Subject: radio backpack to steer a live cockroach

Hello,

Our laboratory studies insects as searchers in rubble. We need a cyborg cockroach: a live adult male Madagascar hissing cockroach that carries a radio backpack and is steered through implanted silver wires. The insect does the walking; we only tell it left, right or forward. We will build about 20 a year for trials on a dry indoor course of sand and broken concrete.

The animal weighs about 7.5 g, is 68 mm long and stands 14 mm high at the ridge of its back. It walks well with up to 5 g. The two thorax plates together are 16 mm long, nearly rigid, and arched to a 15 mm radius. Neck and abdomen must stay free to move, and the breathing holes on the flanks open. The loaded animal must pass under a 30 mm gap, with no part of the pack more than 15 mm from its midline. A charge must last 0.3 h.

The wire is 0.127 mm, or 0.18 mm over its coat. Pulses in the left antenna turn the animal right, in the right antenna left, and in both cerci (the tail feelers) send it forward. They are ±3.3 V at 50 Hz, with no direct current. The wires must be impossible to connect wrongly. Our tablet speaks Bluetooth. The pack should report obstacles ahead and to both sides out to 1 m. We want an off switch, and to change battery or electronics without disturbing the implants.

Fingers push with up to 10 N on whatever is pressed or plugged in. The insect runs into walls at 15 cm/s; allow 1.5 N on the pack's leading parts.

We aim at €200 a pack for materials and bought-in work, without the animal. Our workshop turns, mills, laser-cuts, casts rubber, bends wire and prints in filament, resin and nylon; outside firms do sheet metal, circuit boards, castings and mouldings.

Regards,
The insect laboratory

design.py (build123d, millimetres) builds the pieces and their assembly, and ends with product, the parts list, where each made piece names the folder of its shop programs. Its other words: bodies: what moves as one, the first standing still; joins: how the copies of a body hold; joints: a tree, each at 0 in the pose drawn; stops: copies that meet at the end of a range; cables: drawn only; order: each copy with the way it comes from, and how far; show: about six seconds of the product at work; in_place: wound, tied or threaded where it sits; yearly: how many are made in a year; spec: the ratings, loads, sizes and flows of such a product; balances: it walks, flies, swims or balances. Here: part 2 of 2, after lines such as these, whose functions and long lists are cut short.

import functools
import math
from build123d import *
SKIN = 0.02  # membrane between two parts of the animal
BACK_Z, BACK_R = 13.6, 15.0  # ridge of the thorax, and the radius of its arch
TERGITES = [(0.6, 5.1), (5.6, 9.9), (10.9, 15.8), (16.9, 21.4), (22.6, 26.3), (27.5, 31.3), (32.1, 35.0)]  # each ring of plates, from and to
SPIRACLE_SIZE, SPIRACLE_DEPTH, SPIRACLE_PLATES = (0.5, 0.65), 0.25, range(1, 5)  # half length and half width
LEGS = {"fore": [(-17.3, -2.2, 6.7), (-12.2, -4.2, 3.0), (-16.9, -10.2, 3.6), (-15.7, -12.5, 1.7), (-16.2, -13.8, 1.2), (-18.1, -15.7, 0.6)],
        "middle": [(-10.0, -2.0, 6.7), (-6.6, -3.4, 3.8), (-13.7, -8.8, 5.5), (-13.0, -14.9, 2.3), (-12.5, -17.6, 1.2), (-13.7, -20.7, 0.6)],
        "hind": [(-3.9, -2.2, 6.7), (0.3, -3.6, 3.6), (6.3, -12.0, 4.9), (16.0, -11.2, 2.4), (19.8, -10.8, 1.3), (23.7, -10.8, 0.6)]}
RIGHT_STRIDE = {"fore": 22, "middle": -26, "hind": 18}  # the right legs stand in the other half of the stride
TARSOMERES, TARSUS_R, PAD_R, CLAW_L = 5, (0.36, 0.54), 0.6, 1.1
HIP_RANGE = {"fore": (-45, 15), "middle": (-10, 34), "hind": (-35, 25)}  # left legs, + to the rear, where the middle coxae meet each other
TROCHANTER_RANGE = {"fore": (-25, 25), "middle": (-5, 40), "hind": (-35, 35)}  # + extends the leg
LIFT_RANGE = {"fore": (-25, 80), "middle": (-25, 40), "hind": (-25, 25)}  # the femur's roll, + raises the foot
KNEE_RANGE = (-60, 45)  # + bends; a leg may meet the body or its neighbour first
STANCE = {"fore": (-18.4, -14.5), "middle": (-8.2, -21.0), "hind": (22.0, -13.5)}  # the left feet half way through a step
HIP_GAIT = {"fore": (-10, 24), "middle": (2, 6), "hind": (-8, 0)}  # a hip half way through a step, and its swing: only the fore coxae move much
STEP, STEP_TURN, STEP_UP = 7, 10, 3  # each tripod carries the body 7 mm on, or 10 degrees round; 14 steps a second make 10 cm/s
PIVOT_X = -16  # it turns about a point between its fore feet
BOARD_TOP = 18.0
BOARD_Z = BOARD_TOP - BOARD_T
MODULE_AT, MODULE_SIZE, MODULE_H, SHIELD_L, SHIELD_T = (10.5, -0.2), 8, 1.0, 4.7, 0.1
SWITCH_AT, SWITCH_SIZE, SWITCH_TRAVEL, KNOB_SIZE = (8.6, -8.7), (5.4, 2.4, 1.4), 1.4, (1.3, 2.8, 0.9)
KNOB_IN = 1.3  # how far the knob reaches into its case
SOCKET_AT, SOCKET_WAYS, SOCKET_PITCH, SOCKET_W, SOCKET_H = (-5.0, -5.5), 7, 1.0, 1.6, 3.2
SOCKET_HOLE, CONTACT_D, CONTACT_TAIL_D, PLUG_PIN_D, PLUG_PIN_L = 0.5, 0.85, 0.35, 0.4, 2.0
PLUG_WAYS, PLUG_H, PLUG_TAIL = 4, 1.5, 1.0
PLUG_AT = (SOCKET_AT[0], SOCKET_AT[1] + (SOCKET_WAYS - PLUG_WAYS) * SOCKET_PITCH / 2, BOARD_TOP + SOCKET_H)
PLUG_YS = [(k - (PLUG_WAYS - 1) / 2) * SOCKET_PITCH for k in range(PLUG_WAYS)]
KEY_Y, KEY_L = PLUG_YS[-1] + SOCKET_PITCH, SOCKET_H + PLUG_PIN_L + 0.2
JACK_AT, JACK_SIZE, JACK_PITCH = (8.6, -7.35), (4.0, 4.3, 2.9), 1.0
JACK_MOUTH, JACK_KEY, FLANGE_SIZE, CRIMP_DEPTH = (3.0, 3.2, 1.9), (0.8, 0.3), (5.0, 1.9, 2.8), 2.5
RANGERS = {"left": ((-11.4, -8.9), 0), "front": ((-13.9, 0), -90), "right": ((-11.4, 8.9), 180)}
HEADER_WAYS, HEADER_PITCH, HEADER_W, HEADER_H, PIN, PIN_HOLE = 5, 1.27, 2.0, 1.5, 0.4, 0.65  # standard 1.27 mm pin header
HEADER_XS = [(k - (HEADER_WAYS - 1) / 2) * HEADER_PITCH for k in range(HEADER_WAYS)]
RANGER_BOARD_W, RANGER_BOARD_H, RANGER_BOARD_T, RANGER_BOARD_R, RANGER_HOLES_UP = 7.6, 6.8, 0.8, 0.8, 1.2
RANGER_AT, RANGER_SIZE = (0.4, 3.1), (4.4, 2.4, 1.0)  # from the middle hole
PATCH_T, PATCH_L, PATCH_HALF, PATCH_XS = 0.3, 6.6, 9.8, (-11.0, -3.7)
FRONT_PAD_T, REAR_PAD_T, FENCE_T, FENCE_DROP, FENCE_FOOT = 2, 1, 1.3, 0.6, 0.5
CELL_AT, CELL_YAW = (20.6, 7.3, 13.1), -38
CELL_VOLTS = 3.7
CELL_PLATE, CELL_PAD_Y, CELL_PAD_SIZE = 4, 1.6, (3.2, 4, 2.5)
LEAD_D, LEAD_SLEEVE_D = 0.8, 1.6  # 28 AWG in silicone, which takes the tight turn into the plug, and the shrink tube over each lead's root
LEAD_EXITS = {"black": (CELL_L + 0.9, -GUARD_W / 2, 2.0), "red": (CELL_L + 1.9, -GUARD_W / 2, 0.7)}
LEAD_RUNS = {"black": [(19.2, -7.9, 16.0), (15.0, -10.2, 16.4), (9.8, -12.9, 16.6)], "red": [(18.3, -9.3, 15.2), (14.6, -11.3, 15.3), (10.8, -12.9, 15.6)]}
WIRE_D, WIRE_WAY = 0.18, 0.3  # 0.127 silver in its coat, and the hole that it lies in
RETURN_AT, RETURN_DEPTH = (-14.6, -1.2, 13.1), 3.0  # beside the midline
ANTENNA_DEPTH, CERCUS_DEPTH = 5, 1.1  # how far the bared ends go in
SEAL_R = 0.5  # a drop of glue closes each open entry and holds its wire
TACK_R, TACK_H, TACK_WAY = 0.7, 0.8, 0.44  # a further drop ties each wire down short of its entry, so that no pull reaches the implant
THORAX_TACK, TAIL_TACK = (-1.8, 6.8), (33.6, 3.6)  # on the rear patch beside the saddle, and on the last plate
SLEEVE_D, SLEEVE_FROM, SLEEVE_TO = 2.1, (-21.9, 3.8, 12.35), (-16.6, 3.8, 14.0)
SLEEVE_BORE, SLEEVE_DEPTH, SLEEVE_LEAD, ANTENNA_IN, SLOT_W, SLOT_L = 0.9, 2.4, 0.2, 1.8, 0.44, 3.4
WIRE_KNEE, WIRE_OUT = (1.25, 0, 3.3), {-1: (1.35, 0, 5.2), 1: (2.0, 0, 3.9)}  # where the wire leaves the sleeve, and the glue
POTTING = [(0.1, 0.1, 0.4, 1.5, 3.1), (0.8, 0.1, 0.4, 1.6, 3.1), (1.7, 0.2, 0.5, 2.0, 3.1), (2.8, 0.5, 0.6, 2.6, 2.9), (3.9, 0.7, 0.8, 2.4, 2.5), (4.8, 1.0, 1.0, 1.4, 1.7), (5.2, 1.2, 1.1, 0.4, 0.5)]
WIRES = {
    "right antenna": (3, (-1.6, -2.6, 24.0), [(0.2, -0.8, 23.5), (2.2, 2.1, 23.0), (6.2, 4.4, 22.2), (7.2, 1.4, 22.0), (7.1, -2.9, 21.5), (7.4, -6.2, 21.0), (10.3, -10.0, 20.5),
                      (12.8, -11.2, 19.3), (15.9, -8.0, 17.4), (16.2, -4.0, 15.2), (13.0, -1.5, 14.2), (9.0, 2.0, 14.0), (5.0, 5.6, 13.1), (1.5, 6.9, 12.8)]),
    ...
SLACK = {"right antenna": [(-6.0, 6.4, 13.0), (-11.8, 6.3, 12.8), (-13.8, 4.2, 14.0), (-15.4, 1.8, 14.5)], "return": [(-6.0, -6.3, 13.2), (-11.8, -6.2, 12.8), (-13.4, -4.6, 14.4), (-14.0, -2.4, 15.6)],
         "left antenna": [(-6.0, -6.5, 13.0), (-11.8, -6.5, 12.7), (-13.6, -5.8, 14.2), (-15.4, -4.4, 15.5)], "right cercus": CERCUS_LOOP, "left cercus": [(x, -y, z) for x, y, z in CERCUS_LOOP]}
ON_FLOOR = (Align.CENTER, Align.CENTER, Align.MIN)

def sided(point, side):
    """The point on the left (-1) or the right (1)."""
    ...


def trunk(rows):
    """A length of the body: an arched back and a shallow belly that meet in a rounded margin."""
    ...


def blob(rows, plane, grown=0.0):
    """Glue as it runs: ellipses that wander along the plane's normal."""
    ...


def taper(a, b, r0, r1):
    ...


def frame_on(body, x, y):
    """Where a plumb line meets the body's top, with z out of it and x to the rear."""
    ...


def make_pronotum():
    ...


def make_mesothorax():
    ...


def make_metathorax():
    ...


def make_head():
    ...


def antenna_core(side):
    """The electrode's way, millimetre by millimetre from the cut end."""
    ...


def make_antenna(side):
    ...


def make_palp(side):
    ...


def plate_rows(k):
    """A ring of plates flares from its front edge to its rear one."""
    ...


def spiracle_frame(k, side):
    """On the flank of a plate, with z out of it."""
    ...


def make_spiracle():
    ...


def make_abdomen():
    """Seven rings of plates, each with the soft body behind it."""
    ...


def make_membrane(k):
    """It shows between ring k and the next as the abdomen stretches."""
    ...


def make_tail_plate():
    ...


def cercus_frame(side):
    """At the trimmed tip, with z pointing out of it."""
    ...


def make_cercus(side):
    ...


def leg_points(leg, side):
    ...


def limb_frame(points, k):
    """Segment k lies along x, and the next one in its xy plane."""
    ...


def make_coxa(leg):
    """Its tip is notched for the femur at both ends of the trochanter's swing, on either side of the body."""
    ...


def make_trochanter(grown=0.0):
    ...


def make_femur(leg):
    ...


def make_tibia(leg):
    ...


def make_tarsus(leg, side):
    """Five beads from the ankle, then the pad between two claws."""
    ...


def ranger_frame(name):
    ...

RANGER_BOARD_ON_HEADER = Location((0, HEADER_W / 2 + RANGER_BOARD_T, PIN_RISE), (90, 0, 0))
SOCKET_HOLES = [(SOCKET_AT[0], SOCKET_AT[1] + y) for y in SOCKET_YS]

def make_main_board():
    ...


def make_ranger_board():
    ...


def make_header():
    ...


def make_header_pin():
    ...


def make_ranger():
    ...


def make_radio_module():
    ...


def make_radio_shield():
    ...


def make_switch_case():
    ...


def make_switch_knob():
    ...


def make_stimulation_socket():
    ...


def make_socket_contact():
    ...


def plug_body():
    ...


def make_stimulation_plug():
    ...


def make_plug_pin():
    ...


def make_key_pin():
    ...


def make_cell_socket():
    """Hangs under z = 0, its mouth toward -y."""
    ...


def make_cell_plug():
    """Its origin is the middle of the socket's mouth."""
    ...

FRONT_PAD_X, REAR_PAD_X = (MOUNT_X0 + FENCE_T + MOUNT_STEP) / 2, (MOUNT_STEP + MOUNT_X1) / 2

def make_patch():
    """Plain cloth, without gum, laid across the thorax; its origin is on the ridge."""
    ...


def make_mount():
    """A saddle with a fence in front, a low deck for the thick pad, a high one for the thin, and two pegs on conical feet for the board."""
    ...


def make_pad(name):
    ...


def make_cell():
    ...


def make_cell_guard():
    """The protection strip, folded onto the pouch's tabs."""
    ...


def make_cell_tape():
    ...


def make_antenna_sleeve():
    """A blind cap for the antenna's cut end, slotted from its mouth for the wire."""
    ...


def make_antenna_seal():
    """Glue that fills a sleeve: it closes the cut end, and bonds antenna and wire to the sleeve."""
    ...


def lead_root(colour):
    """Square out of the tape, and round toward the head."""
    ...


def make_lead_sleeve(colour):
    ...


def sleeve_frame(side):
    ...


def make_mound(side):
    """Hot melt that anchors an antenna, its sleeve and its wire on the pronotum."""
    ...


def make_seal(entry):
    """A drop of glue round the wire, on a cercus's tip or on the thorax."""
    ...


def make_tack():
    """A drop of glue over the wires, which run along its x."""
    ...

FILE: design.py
@functools.cache
def tack_frame(place, side):
    """On the rear patch or the last plate."""
    under = Pos(PATCH_XS[-1], 0, BACK_Z + SKIN) * make_patch() if place == THORAX_TACK else trunk(plate_rows(len(TERGITES) - 1))
    return frame_on(under, place[0], side * place[1])


def wire_root(name):
    """Where the wire is soldered to its pin, and where it leaves the potting, from the plug's origin."""
    pin, out, _ = WIRES[name]
    return Vector(PLUG_PIN_D / 2, PLUG_YS[pin], PLUG_H + PLUG_TAIL * (0.8 if out[2] > 23.8 else 0.35)), Vector(out) - Vector(PLUG_AT)


def make_potting():
    """Hot melt over the plug's tails; its origin is the plug's."""
    with BuildPart() as part:
        add(blob(POTTING, Plane.XY))
        add(plug_body(), mode=Mode.SUBTRACT)
        with Locations(*[(0, y) for y in PLUG_YS]):
            Cylinder(PLUG_PIN_D / 2 + SKIN, PLUG_H + PLUG_TAIL + SKIN, align=ON_FLOOR, mode=Mode.SUBTRACT)
        for a, b in map(wire_root, WIRES):
            add(taper(a - (b - a) * 0.04, b, WIRE_WAY / 2, WIRE_WAY / 2), mode=Mode.SUBTRACT)
    return part.part


CELL_FRAME = Location(CELL_AT, (0, 0, CELL_YAW))
KNOB_AT = (SWITCH_AT[0] + SWITCH_TRAVEL / 2, SWITCH_AT[1] - SWITCH_SIZE[1] / 2 + KNOB_IN - 0.05, BOARD_TOP + SWITCH_SIZE[2] / 2)
CELL_PLUG_AT = Vector(JACK_AT[0], JACK_AT[1] - JACK_SIZE[1] / 2, BOARD_Z - JACK_SIZE[2] / 2)
SIDES = {"left": -1, "right": 1}


def pair(leg, k, piece):
    return [limb_frame(leg_points(leg, side), k).location * piece for side in SIDES.values()]


def foot(leg, side):
    return Pos(leg_points(leg, side)[3]) * make_tarsus(leg, side)


if __name__ == "__main__":
    patch, contact, plug_pin, sleeve = make_patch(), make_socket_contact(), make_plug_pin(), make_antenna_sleeve()
    header, header_pin, ranger_board, ranger, cercus_seal = make_header(), make_header_pin(), make_ranger_board(), make_ranger(), make_seal("cercus")
    trochanter, spiracle, antenna_seal, tack = make_trochanter(), make_spiracle(), make_antenna_seal(), make_tack()
    assembly = Compound(children=[
        Location() * make_mesothorax(),  # Mesothorax-1
        Location() * make_metathorax(),  # Metathorax-1
        Location() * make_pronotum(),  # Pronotum-1
        Location() * make_head(),  # Head-1
        Location() * make_antenna(-1),  # Left antenna-1
        Location() * make_antenna(1),  # Right antenna-1
        Location() * make_palp(-1),  # Left palp-1
        Location() * make_palp(1),  # Right palp-1
        Location() * make_abdomen(),  # Abdomen-1
        Location() * make_membrane(0),  # Membrane 1-1
        Location() * make_membrane(1),  # Membrane 2-1
        Location() * make_membrane(2),  # Membrane 3-1
        Location() * make_membrane(3),  # Membrane 4-1
        Location() * make_membrane(4),  # Membrane 5-1
        Location() * make_membrane(5),  # Membrane 6-1
        Location() * make_membrane(6),  # Membrane 7-1
        *[spiracle_frame(k, side) * spiracle for k in SPIRACLE_PLATES for side in SIDES.values()],  # Spiracle
        Location() * make_tail_plate(),  # Tail plate-1
        Location() * make_cercus(-1),  # Left cercus-1
        Location() * make_cercus(1),  # Right cercus-1
        *pair("fore", 0, make_coxa("fore")),  # Fore coxa
        *pair("fore", 1, make_femur("fore")),  # Fore femur
        *pair("fore", 2, make_tibia("fore")),  # Fore tibia
        *pair("middle", 0, make_coxa("middle")),  # Middle coxa
        *pair("middle", 1, make_femur("middle")),  # Middle femur
        *pair("middle", 2, make_tibia("middle")),  # Middle tibia
        *pair("hind", 0, make_coxa("hind")),  # Hind coxa
        *pair("hind", 1, make_femur("hind")),  # Hind femur
        *pair("hind", 2, make_tibia("hind")),  # Hind tibia
        *[copy for leg in LEGS for copy in pair(leg, 1, trochanter)],  # Trochanter
        foot("fore", -1),  # Left fore tarsus-1
        foot("fore", 1),  # Right fore tarsus-1
        foot("middle", -1),  # Left middle tarsus-1
        foot("middle", 1),  # Right middle tarsus-1
        foot("hind", -1),  # Left hind tarsus-1
        foot("hind", 1),  # Right hind tarsus-1
        *[Pos(x, 0, BACK_Z + SKIN) * patch for x in PATCH_XS],  # Thorax patch
        Location() * make_mount(),  # Mount-1
        Pos(FRONT_PAD_X, 0, BOARD_Z - FRONT_PAD_T) * make_pad("front"),  # Front pad-1
        Pos(REAR_PAD_X, 0, BOARD_Z - REAR_PAD_T) * make_pad("rear"),  # Rear pad-1
        Pos(0, 0, BOARD_Z) * make_main_board(),  # Main board-1
        Pos(*MODULE_AT, BOARD_TOP) * make_radio_module(),  # Radio module-1
        Pos(*MODULE_AT, BOARD_TOP) * make_radio_shield(),  # Radio shield-1
        Pos(*SWITCH_AT, BOARD_TOP) * make_switch_case(),  # Switch case-1
        Pos(KNOB_AT) * make_switch_knob(),  # Switch knob-1
        Pos(*SOCKET_AT, BOARD_TOP) * make_stimulation_socket(),  # Stimulation socket-1
        *[Pos(*hole, BOARD_TOP) * contact for hole in SOCKET_HOLES],  # Socket contact
        Pos(PLUG_AT) * make_stimulation_plug(),  # Stimulation plug-1
        *[Pos(PLUG_AT) * Pos(0, y) * plug_pin for y in PLUG_YS],  # Plug pin
        Pos(PLUG_AT) * Pos(0, KEY_Y) * make_key_pin(),  # Key pin-1
        Pos(PLUG_AT) * make_potting(),  # Plug potting-1
        Pos(*JACK_AT, BOARD_Z) * make_cell_socket(),  # Cell socket-1
        Pos(CELL_PLUG_AT) * make_cell_plug(),  # Cell plug-1
        *[ranger_frame(name) * header for name in RANGERS],  # Header
        *[ranger_frame(name) * Pos(x, 0) * header_pin for name in RANGERS for x in HEADER_XS],  # Header pin
        *[ranger_frame(name) * RANGER_BOARD_ON_HEADER * ranger_board for name in RANGERS],  # Ranger board
        *[ranger_frame(name) * RANGER_BOARD_ON_HEADER * Pos(*RANGER_AT, RANGER_BOARD_T) * ranger for name in RANGERS],  # Ranger
        Pos(sum(TERGITES[CELL_PLATE]) / 2, CELL_PAD_Y, CELL_AT[2] - CELL_PAD_SIZE[2]) * make_pad("cell"),  # Cell pad-1
        CELL_FRAME * make_cell(),  # Cell-1
        CELL_FRAME * make_cell_guard(),  # Cell guard-1
        CELL_FRAME * make_cell_tape(),  # Cell tape-1
        Location() * make_lead_sleeve("red"),  # Red sleeve-1
        Location() * make_lead_sleeve("black"),  # Black sleeve-1
        *[sleeve_frame(side) * sleeve for side in SIDES.values()],  # Antenna sleeve
        *[sleeve_frame(side) * antenna_seal for side in SIDES.values()],  # Antenna seal
        Location() * make_mound(-1),  # Left mound-1
        Location() * make_mound(1),  # Right mound-1
        Pos(RETURN_AT) * make_seal("return"),  # Return seal-1
        *[cercus_frame(side) * cercus_seal for side in SIDES.values()],  # Cercus seal
        *[tack_frame(place, side) * tack for place in (THORAX_TACK, TAIL_TACK) for side in SIDES.values()],  # Wire tack
    ])


# ---------------------------------------------------------------- the product
ANIMAL = "live Madagascar hissing cockroach, adult male"
DARK, AMBER, BROWN = "#17161f plastic", "#8a5e2b plastic", "#2c1d1c plastic"
ANIMAL_PARTS = {  # finish, grams
    "Mesothorax": (DARK, 0.85), "Metathorax": (DARK, 0.93), "Pronotum": (DARK, 0.72), "Head": (DARK, 0.14), "Abdomen": (AMBER, 4.13), "Tail plate": (BROWN, 0.04),
    **{f"Membrane {k + 1}": (BROWN, 0.003) for k in range(len(TERGITES))}, "Spiracle": (BROWN, 0.001),
    **{f"{side.title()} {name}": (finish, 0.003) for side in SIDES for name, finish in (("antenna", "#57431f plastic"), ("palp", "#6b4a30 plastic"), ("cercus", BROWN))},
    **{f"{leg.title()} {name}": (DARK, grams) for leg in LEGS for name, grams in (("coxa", 0.03), ("femur", 0.033), ("tibia", 0.02))}, "Trochanter": (DARK, 0.002),
    **{f"{side.title()} {leg} tarsus": (BROWN, 0.007) for side in SIDES for leg in LEGS}}
ANIMAL_COUNTS = {"Trochanter": 2 * len(LEGS), "Spiracle": 2 * len(SPIRACLE_PLATES), **{f"{leg.title()} {name}": 2 for leg in LEGS for name in ("coxa", "femur", "tibia")}}
ANIMAL_COPIES = [f"{name}-{n + 1}" for name in ANIMAL_PARTS for n in range(ANIMAL_COUNTS.get(name, 1))]
TRIPOD = {("left", "fore"): 1, ("right", "middle"): 1, ("left", "hind"): 1, ("right", "fore"): -1, ("left", "middle"): -1, ("right", "hind"): -1}


def leg_axes(leg, side):
    """The four joints of a leg. Trochanter and knee are parallel, fold the leg in one plane and make the stride; the femur rolls that plane to lift the foot."""
    hip, trochanter, knee, ankle = leg_points(leg, side)[:4]
    across = (knee - trochanter).cross(ankle - knee)
    return {"hip": Axis(hip, (0, 0, -side)), "trochanter": Axis(trochanter, across), "lift": Axis(trochanter, (trochanter - knee) * side), "knee": Axis(knee, across)}


# No joint has a motor, so there are no drives: the backpack starts and steers the gait through the electrodes.
bodies, joints = {"trunk": []}, []
for n, (side, sign) in enumerate(SIDES.items(), 1):
    for row, (leg, ring) in enumerate(zip(LEGS, ("Pronotum-1", "Mesothorax-1", "Metathorax-1"))):
        links = ["trunk", *[f"{side} {leg} {name}" for name in ("coxa", "trochanter", "femur", "tibia")]]
        copies = [ring, f"{leg.title()} coxa-{n}", f"Trochanter-{2 * row + n}", f"{leg.title()} femur-{n}", f"{leg.title()} tibia-{n}"]
        bodies |= {link: [copy] for link, copy in zip(links[1:], copies[1:])}
        bodies[links[-1]].append(f"{side.title()} {leg} tarsus-1")
        spans = [[end + RIGHT_STRIDE[leg] * (sign > 0) for end in HIP_RANGE[leg]], TROCHANTER_RANGE[leg], LIFT_RANGE[leg], KNEE_RANGE]
        for k, (name, axis) in enumerate(leg_axes(leg, sign).items()):
            joints.append({"name": f"{side} {leg} {name}", "type": "hinge", "on": links[k], "moves": links[k + 1], "at": axis.position, "axis": axis.direction, "range": spans[k],
                           "holds_by": copies[k:k + 2], **({"lifted": True} if name != "hip" else {})})
bodies["switch"] = ["Switch knob-1"]
joints.append({"name": "power", "type": "slide", "on": "trunk", "moves": "switch", "at": KNOB_AT, "axis": [1, 0, 0], "range": [-SWITCH_TRAVEL, 0], "holds_by": ["Switch knob-1", "Switch case-1"]})


def reach(side, leg, target):
    """The angles that put a foot on the target: the hip's by the gait, the other three by Newton's method."""
    axes, drawn = leg_axes(leg, SIDES[side]), leg_points(leg, SIDES[side])[-1]

    def foot_at(angles):
        point = drawn
        for axis, angle in reversed(list(zip(axes.values(), angles))):
            point = axis.position + (point - axis.position).rotate(Axis((0, 0, 0), axis.direction), angle)
        return point

    middle, swing = HIP_GAIT[leg]
    angles = [RIGHT_STRIDE[leg] * (side == "right") + middle + swing * (target.X - STANCE[leg][0]) / STEP, 0, 0, 20]
    for _ in range(8):
        at = foot_at(angles)
        a, b, c = (foot_at([angle + (n == k) for n, angle in enumerate(angles)]) - at for k in (1, 2, 3))
        angles[1:] = [angle + (target - at).dot(way) / a.dot(b.cross(c)) for angle, way in zip(angles[1:], (b.cross(c), c.cross(a), a.cross(b)))]
    return {f"{side} {leg} {name}": round(angle, 1) for name, angle in zip(axes, angles)}


def stand(tripod, step, share, up=0.0):
    """A tripod at that share of a step (mm ahead, degrees to the right), from -0.5 as it lands to 0.5 as it lifts."""
    pose = {}
    for side, leg in (key for key, value in TRIPOD.items() if value == tripod):
        arm = sided((*STANCE[leg], PAD_R + up), SIDES[side]) - Vector(PIVOT_X, 0, 0)
        pose |= reach(side, leg, arm.rotate(Axis.Z, step[1] * share) + Vector(PIVOT_X + step[0] * share, 0, 0))
    return pose


def gait(steps):
    """The tripods take the steps in turn: one carries the body with its feet on one track while the other swings to where the next step begins."""
    poses = [stand(-1, steps[0], -0.5, STEP_UP), stand(-1, steps[0], -0.5)]
    for k, (step, following) in enumerate(zip(steps, [*steps[1:], (0, 0)])):
        tripod = 1 if k % 2 else -1
        poses += [stand(tripod, step, 0) | stand(-tripod, step, 0, STEP_UP), stand(tripod, step, 0.5) | stand(-tripod, following, -0.5)]
    return poses


def cable(points, d, finish, straight=(), start=None):
    """A smooth run through the points; it is straight after each point listed."""
    points = [Vector(p) for p in points]
    chords = [(b - a).normalized() for a, b in zip(points, points[1:])]
    ways = [start or chords[0], *[a + b for a, b in zip(chords, chords[1:])], chords[-1]]
    for k in straight:
        ways[k % len(chords)] = ways[k % len(chords) + 1] = chords[k]
    return {"d": d, "finish": finish, "through": [["trunk", p, way.normalized()] for p, way in zip(points, ways)]}


def electrode(name):
    """From its pin through the potting and its tack, and into the animal. The return shares the left antenna's tack."""
    side, last = SIDES.get(name.split()[0], -1), -1
    if name == "return":
        end = [Vector(RETURN_AT) + Vector(0, 0, z) for z in (1.5, -RETURN_DEPTH)]
    elif name.endswith("antenna"):
        end, last = [*[(sleeve_frame(side) * Pos(p)).position for p in (WIRE_OUT[side], WIRE_KNEE)], *antenna_core(side)], -2 - ANTENNA_DEPTH
    else:
        end = [(cercus_frame(side) * Pos(0, 0, z)).position for z in (SEAL_R, -CERCUS_DEPTH)]
    run = [*[Vector(PLUG_AT) + p for p in wire_root(name)], *WIRES[name][2]]
    aside = {"return": 0.55, "left antenna": -0.55}.get(name, 0) * WIRE_D
    tied = [(tack_frame(TAIL_TACK if name.endswith("cercus") else THORAX_TACK, side) * Pos(x, aside, TACK_H / 2)).position for x in (TACK_R, -TACK_R)]
    tied.sort(key=lambda point: (point - Vector(run[-1])).length)
    return cable([*run, *tied, *SLACK[name], *end], WIRE_D, "#e8e8ec plastic", straight=(0, len(run), last))


def lead(colour, pole):
    """From the protection strip, through its sleeve, to its crimp in the plug."""
    root, mouth = lead_root(colour), CELL_PLUG_AT + Vector(pole * JACK_PITCH / 2, -FLANGE_SIZE[1], 0)
    run = cable([root @ 1, *LEAD_RUNS[colour], mouth, mouth + Vector(0, CRIMP_DEPTH, 0)], LEAD_D, f"{colour} plastic", straight=(-1,), start=root % 1)
    run["through"][:0] = [["trunk", (CELL_FRAME * Pos(LEAD_EXITS[colour])).position, root % 0], ["trunk", root @ 0.5, root % 0.5]]
    return run


def copies_of(name, count, first=1):
    return [f"{name}-{n}" for n in range(first, first + count)]


def bought(name, finish, grams, **more):
    return {"bought": name, "finish": finish, "grams": grams, **more}


def ranger_steps(n, name):
    out = (ranger_frame(name) * Pos(0, -1, 0)).position - ranger_frame(name).position
    return [{"group": f"{name} ranger", "steps": [{"put": [f"Ranger board-{n}"]}, {"put": [f"Ranger-{n}"], "from": out, "travel": 5},
                                                  {"put": [f"Header-{n}", *header_pins(n)], "from": out, "travel": 8}]},
            {"put": [f"@{name} ranger"], "from": UP, "travel": 12}]


def header_pins(n):
    return copies_of("Header pin", HEADER_WAYS, (n - 1) * HEADER_WAYS + 1)


UP, DOWN, LEFT = [0, 0, 1], [0, 0, -1], [0, -1, 0]
CELL = "lithium polymer cell 3.7 V 40 mAh 5C with protection circuit"
MODULE, SWITCH = "ISP1807 Bluetooth module", "slide switch SPDT 6 V 0.3 A, side knob"
SOCKET, PLUG, HEADER = "socket strip 1 x 7, 1.0 mm", "pin strip 1 x 5, 1.0 mm", "right-angle pin header 1 x 5, 1.27 mm"
HOT_MELT = "#c5cfe2 plastic"

product = {
    "name": "Cyborg cockroach with control backpack",
    "yearly": 20,
    "pieces": {
        **{name: bought(ANIMAL, finish, grams) for name, (finish, grams) in ANIMAL_PARTS.items()},
        "Main board": {"folder": "main_board", "material": "FR4", "finish": "#0b8060 plastic"},
        "Ranger board": {"folder": "ranger_board", "material": "FR4", "finish": "#0b8060 plastic"},
        "Mount": {"folder": "mount", "material": "resin", "finish": "white plastic"},
        "Antenna sleeve": {"folder": "antenna_sleeve", "material": "resin", "finish": "#454c5e plastic"},
        "Key pin": {"folder": "key_pin", "material": "brass C260", "finish": "brass"},
        "Thorax patch": {"folder": "thorax_patch", "material": "fabric", "finish": "#2c2e3a fabric"},
        "Front pad": {"folder": "front_pad", "material": "foam", "finish": "black foam"},
        "Rear pad": {"folder": "rear_pad", "material": "foam", "finish": "#b5a58c foam"},
        "Cell pad": {"folder": "cell_pad", "material": "foam", "finish": "black foam"},
        "Radio module": bought(MODULE, "#39405c plastic", 0.13),
        "Radio shield": bought(MODULE, "#d2cfd6 paint", 0.02),
        "Ranger": bought("VL53L0X time-of-flight ranger", "black plastic", 0.02),
        "Switch case": bought(SWITCH, "nickel", 0.05),
        "Switch knob": bought(SWITCH, "black plastic", 0.005),
        "Header": bought(HEADER, "black plastic", 0.025),
        "Header pin": bought(HEADER, "gold", 0.008, material="brass C260"),
        "Stimulation socket": bought(SOCKET, "black plastic", 0.035),
        "Socket contact": bought(SOCKET, "gold", 0.012, material="brass C360"),
        "Stimulation plug": bought(PLUG, "black plastic", 0.015),
        "Plug pin": bought(PLUG, "gold", 0.005, material="brass C360"),
        "Cell socket": bought("JST SM02B-SRSS-TB socket, 1 A", "white plastic", 0.06),
        "Cell plug": bought("JST SHR-02V-S-B plug, 1 A", "white plastic", 0.05),
        "Cell": bought(CELL, "#d5d9e4 paint", 1.05),
        "Cell guard": bought(CELL, "#4a4a20 plastic", 0.15),
        "Cell tape": bought(CELL, "#e6cf14 plastic", 0.03),
        "Red sleeve": bought(CELL, "red plastic", 0.01),
        "Black sleeve": bought(CELL, "black plastic", 0.01),
        # Glue is bought by the stick and the bottle, and takes these shapes as it sets
        "Left mound": bought("hot-melt potting resin, low-melt EVA, left mound", HOT_MELT, 0.05),
        "Right mound": bought("hot-melt potting resin, low-melt EVA, right mound", HOT_MELT, 0.03),
        "Plug potting": bought("hot-melt potting resin, low-melt EVA, on the plug", HOT_MELT, 0.07),
        "Return seal": bought("cyanoacrylate resin, a drop on the thorax", "clear", 0.001),
        "Antenna seal": bought("cyanoacrylate resin, a drop in a sleeve", "clear", 0.001),
        "Wire tack": bought("cyanoacrylate resin, a drop on a wire", "clear", 0.001),
        "Cercus seal": bought("cyanoacrylate resin, a drop on a cercus", "clear", 0.001)},
    "bodies": bodies,
    "joints": joints,
    "balances": True,
    "stops": [{"joint": "power", "at": end, "between": ["Switch knob-1", "Switch case-1"]} for end in (-SWITCH_TRAVEL, 0)],
    "joins": [
        # Cyanoacrylate, on sanded cuticle and soaked through the cloth
        ["Thorax patch-1", "Mesothorax-1", "glue"], ["Thorax patch-2", "Metathorax-1", "glue"], *[["Mount-1", patch, "glue"] for patch in copies_of("Thorax patch", 2)],
        ["Return seal-1", "Mesothorax-1", "glue"], *[[f"Cercus seal-{n}", f"{side.title()} cercus-1", "glue"] for n, side in enumerate(SIDES, 1)],
        *[[f"Antenna seal-{n}", copy, "glue"] for n, side in enumerate(SIDES, 1) for copy in (f"{side.title()} antenna-1", f"Antenna sleeve-{n}")],
        *[[tack, copy, "glue"] for tack, copy in zip(copies_of("Wire tack", 4), ["Thorax patch-2"] * 2 + ["Abdomen-1"] * 2)],
        # Cyanoacrylate in the strip's empty way
        ["Key pin-1", "Stimulation plug-1", "glue"],
        # The pads are double-sided tape: board and cell peel off them to be changed
        *[[copy, pad, "glue"] for copy in ("Mount-1", "Main board-1") for pad in ("Front pad-1", "Rear pad-1")],
        *[["Cell pad-1", copy, "glue"] for copy in ("Abdomen-1", "Cell-1")],
        # Hot melt
        ["Plug potting-1", "Stimulation plug-1", "glue"],
        *[[f"{side.title()} mound-1", copy, "glue"] for n, side in enumerate(SIDES, 1) for copy in ("Pronotum-1", f"{side.title()} antenna-1", f"Antenna sleeve-{n}")],
        # Reflowed, but for the pins and contacts, which are soldered by hand afterwards
        *[[copy, "Main board-1", "solder"] for copy in ("Radio module-1", "Switch case-1", "Cell socket-1", *copies_of("Socket contact", SOCKET_WAYS))],
        *[[pin, board, "solder"] for n in (1, 2, 3) for pin in header_pins(n) for board in ("Main board-1", f"Ranger board-{n}")],
        *[[f"Ranger-{n}", f"Ranger board-{n}", "solder"] for n in (1, 2, 3)],
        # As the strips are sold
        *[[contact, "Stimulation socket-1", "press"] for contact in copies_of("Socket contact", SOCKET_WAYS)],
        *[[pin, "Stimulation plug-1", "press"] for pin in copies_of("Plug pin", PLUG_WAYS)],
        # The electrode plug is held by its socket's spring contacts and the battery plug by its friction lock: both pull out by hand
        *[[f"Plug pin-{n + 1}", f"Socket contact-{n + 1 + SOCKET_WAYS - PLUG_WAYS}", "press"] for n in range(PLUG_WAYS)],
        ["Cell plug-1", "Cell socket-1", "press"]],
    # Rails: the cell gives 3.7 V and 90 to 125 mA through its protection strip, the red and black leads, the JST plug, a 200 mA fuse and the slide switch, which cuts the cell off.
    #   It is unplugged to be charged: the backpack has no charger.
    #   On the bench, 4 to 5 V enters by its own fuse and a diode at the switch's other throw, so that it never meets the cell.
    #   3.3 V logic (TLV75533, 25 mA): radio module, memory, humidity chip; from it 1.8 V (MIC5353, 4 mA) for the inertial chip.
    #   3.3 V rangers (TLV62568, 60 mA): through the three headers, which also carry clock, data and each ranger's shutdown line.
    #   3.3 V stimulation (a second TLV75533, 2 mA): two 74LVC2G126 as a bridge, +-3.3 V at 50 Hz, to socket contacts 1 to 4, counted from the inner end.
    #   Each contact lies behind 100 ohms and 10 uF in series, so that no direct current can flow, and all four drivers are off at rest.
    #   Contact 1: right antenna, turns left. 2: return in the thorax. 3: both cerci, forward. 4: left antenna, turns right. There is no motor, brake or encoder.
    #   The electrode plug is keyed by its long pin, and the three spare contacts are dead.
    #   Regulators, bridge, fuse and memory are the usual parts for the job, and the firmware is not part of this design
    "cables": [lead("red", 1), lead("black", -1), *map(electrode, WIRES)],
    "order": [
        {"put": ANIMAL_COPIES},
        {"put": copies_of("Thorax patch", 2), "from": UP, "travel": 10},
        {"put": ["Mount-1"], "from": UP, "travel": 10},
        # The five wires are implanted here, each into an entry that lies in plain view; the antennae's wires are then bent aside for the sleeves' slots
        {"put": ["Return seal-1", *copies_of("Cercus seal", 2)], "in_place": "poured"},
        *[{"put": [f"Antenna sleeve-{n}"], "from": Vector(SLEEVE_TO) - Vector(SLEEVE_FROM), "travel": ANTENNA_IN + 0.5} for n in (1, 2)],
        {"put": copies_of("Antenna seal", 2), "in_place": "poured"},
        {"put": ["Left mound-1"], "in_place": "poured"},
        {"put": ["Right mound-1"], "in_place": "poured"},
        {"put": copies_of("Wire tack", 4), "in_place": "poured"},
        # The animal rests for a day before it is loaded
        {"put": ["Front pad-1"], "from": UP, "travel": 10},
        {"put": ["Rear pad-1"], "from": UP, "travel": 10},
        {"put": ["Cell pad-1"], "from": UP, "travel": 10},
        {"group": "backpack", "steps": [
            {"put": ["Main board-1"]},
            {"put": ["Radio module-1", "Radio shield-1"], "from": UP, "travel": 5},
            {"put": ["Switch case-1", "Switch knob-1"], "from": UP, "travel": 5},
            {"put": ["Cell socket-1"], "from": DOWN, "travel": 5},
            # The socket is bought whole: this group is its maker's work, not the laboratory's
            {"group": "socket", "steps": [{"put": ["Stimulation socket-1"]}, *[{"put": copies_of("Socket contact", SOCKET_WAYS)[k::2], "from": UP, "travel": 6} for k in (0, 1)]]},
            {"put": ["@socket"], "from": UP, "travel": 8},
            *[step for n, name in enumerate(RANGERS, 1) for step in ranger_steps(n, name)]]},
        {"put": ["@backpack"], "from": UP, "travel": 15},
        {"group": "electrode plug", "steps": [{"put": ["Stimulation plug-1", *copies_of("Plug pin", PLUG_WAYS)]},
                                              {"put": ["Key pin-1"], "from": UP, "travel": 8}, {"put": ["Plug potting-1"], "in_place": "poured"}]},
        {"put": ["@electrode plug"], "from": UP, "travel": 10},
        # The cell comes last: it is pressed down behind the board, so that it is changed with the backpack in place
        {"put": ["Cell-1", "Cell guard-1", "Cell tape-1", "Red sleeve-1", "Black sleeve-1"], "from": UP, "travel": 15},
        {"put": ["Cell plug-1"], "from": LEFT, "travel": 8}],
    "show": [{"move": {"power": -SWITCH_TRAVEL}, "seconds": 0.3}, {"move": {"power": 0}, "seconds": 0.3}, {"light": True, "seconds": 0.2},
             *[{"move": pose, "seconds": 0.3} for pose in gait([(STEP, 0)] * 4 + [(0, STEP_TURN)] * 2 + [(0, -STEP_TURN)] * 2)]],
    "spec": {"grams": 11.5, "volts": CELL_VOLTS, "watts": 0.46, "run_hours": 0.3,
             # A finger on the switch and on each plug, and the animal running a ranger into a wall at 15 cm/s.
             # A ranger board stands on its five pins alone, which yield at about 3 N: the backpack is handled by the main board's edges.
             "loads": [{"on": "Switch knob-1", "newtons": 10, "way": [1, 0, 0]}, {"on": "Cell plug-1", "newtons": 10, "way": [0, 1, 0]},
                       {"on": "Plug potting-1", "newtons": 10, "way": DOWN}, {"on": "Ranger board-2", "newtons": 1.5, "way": [1, 0, 0]}]}}
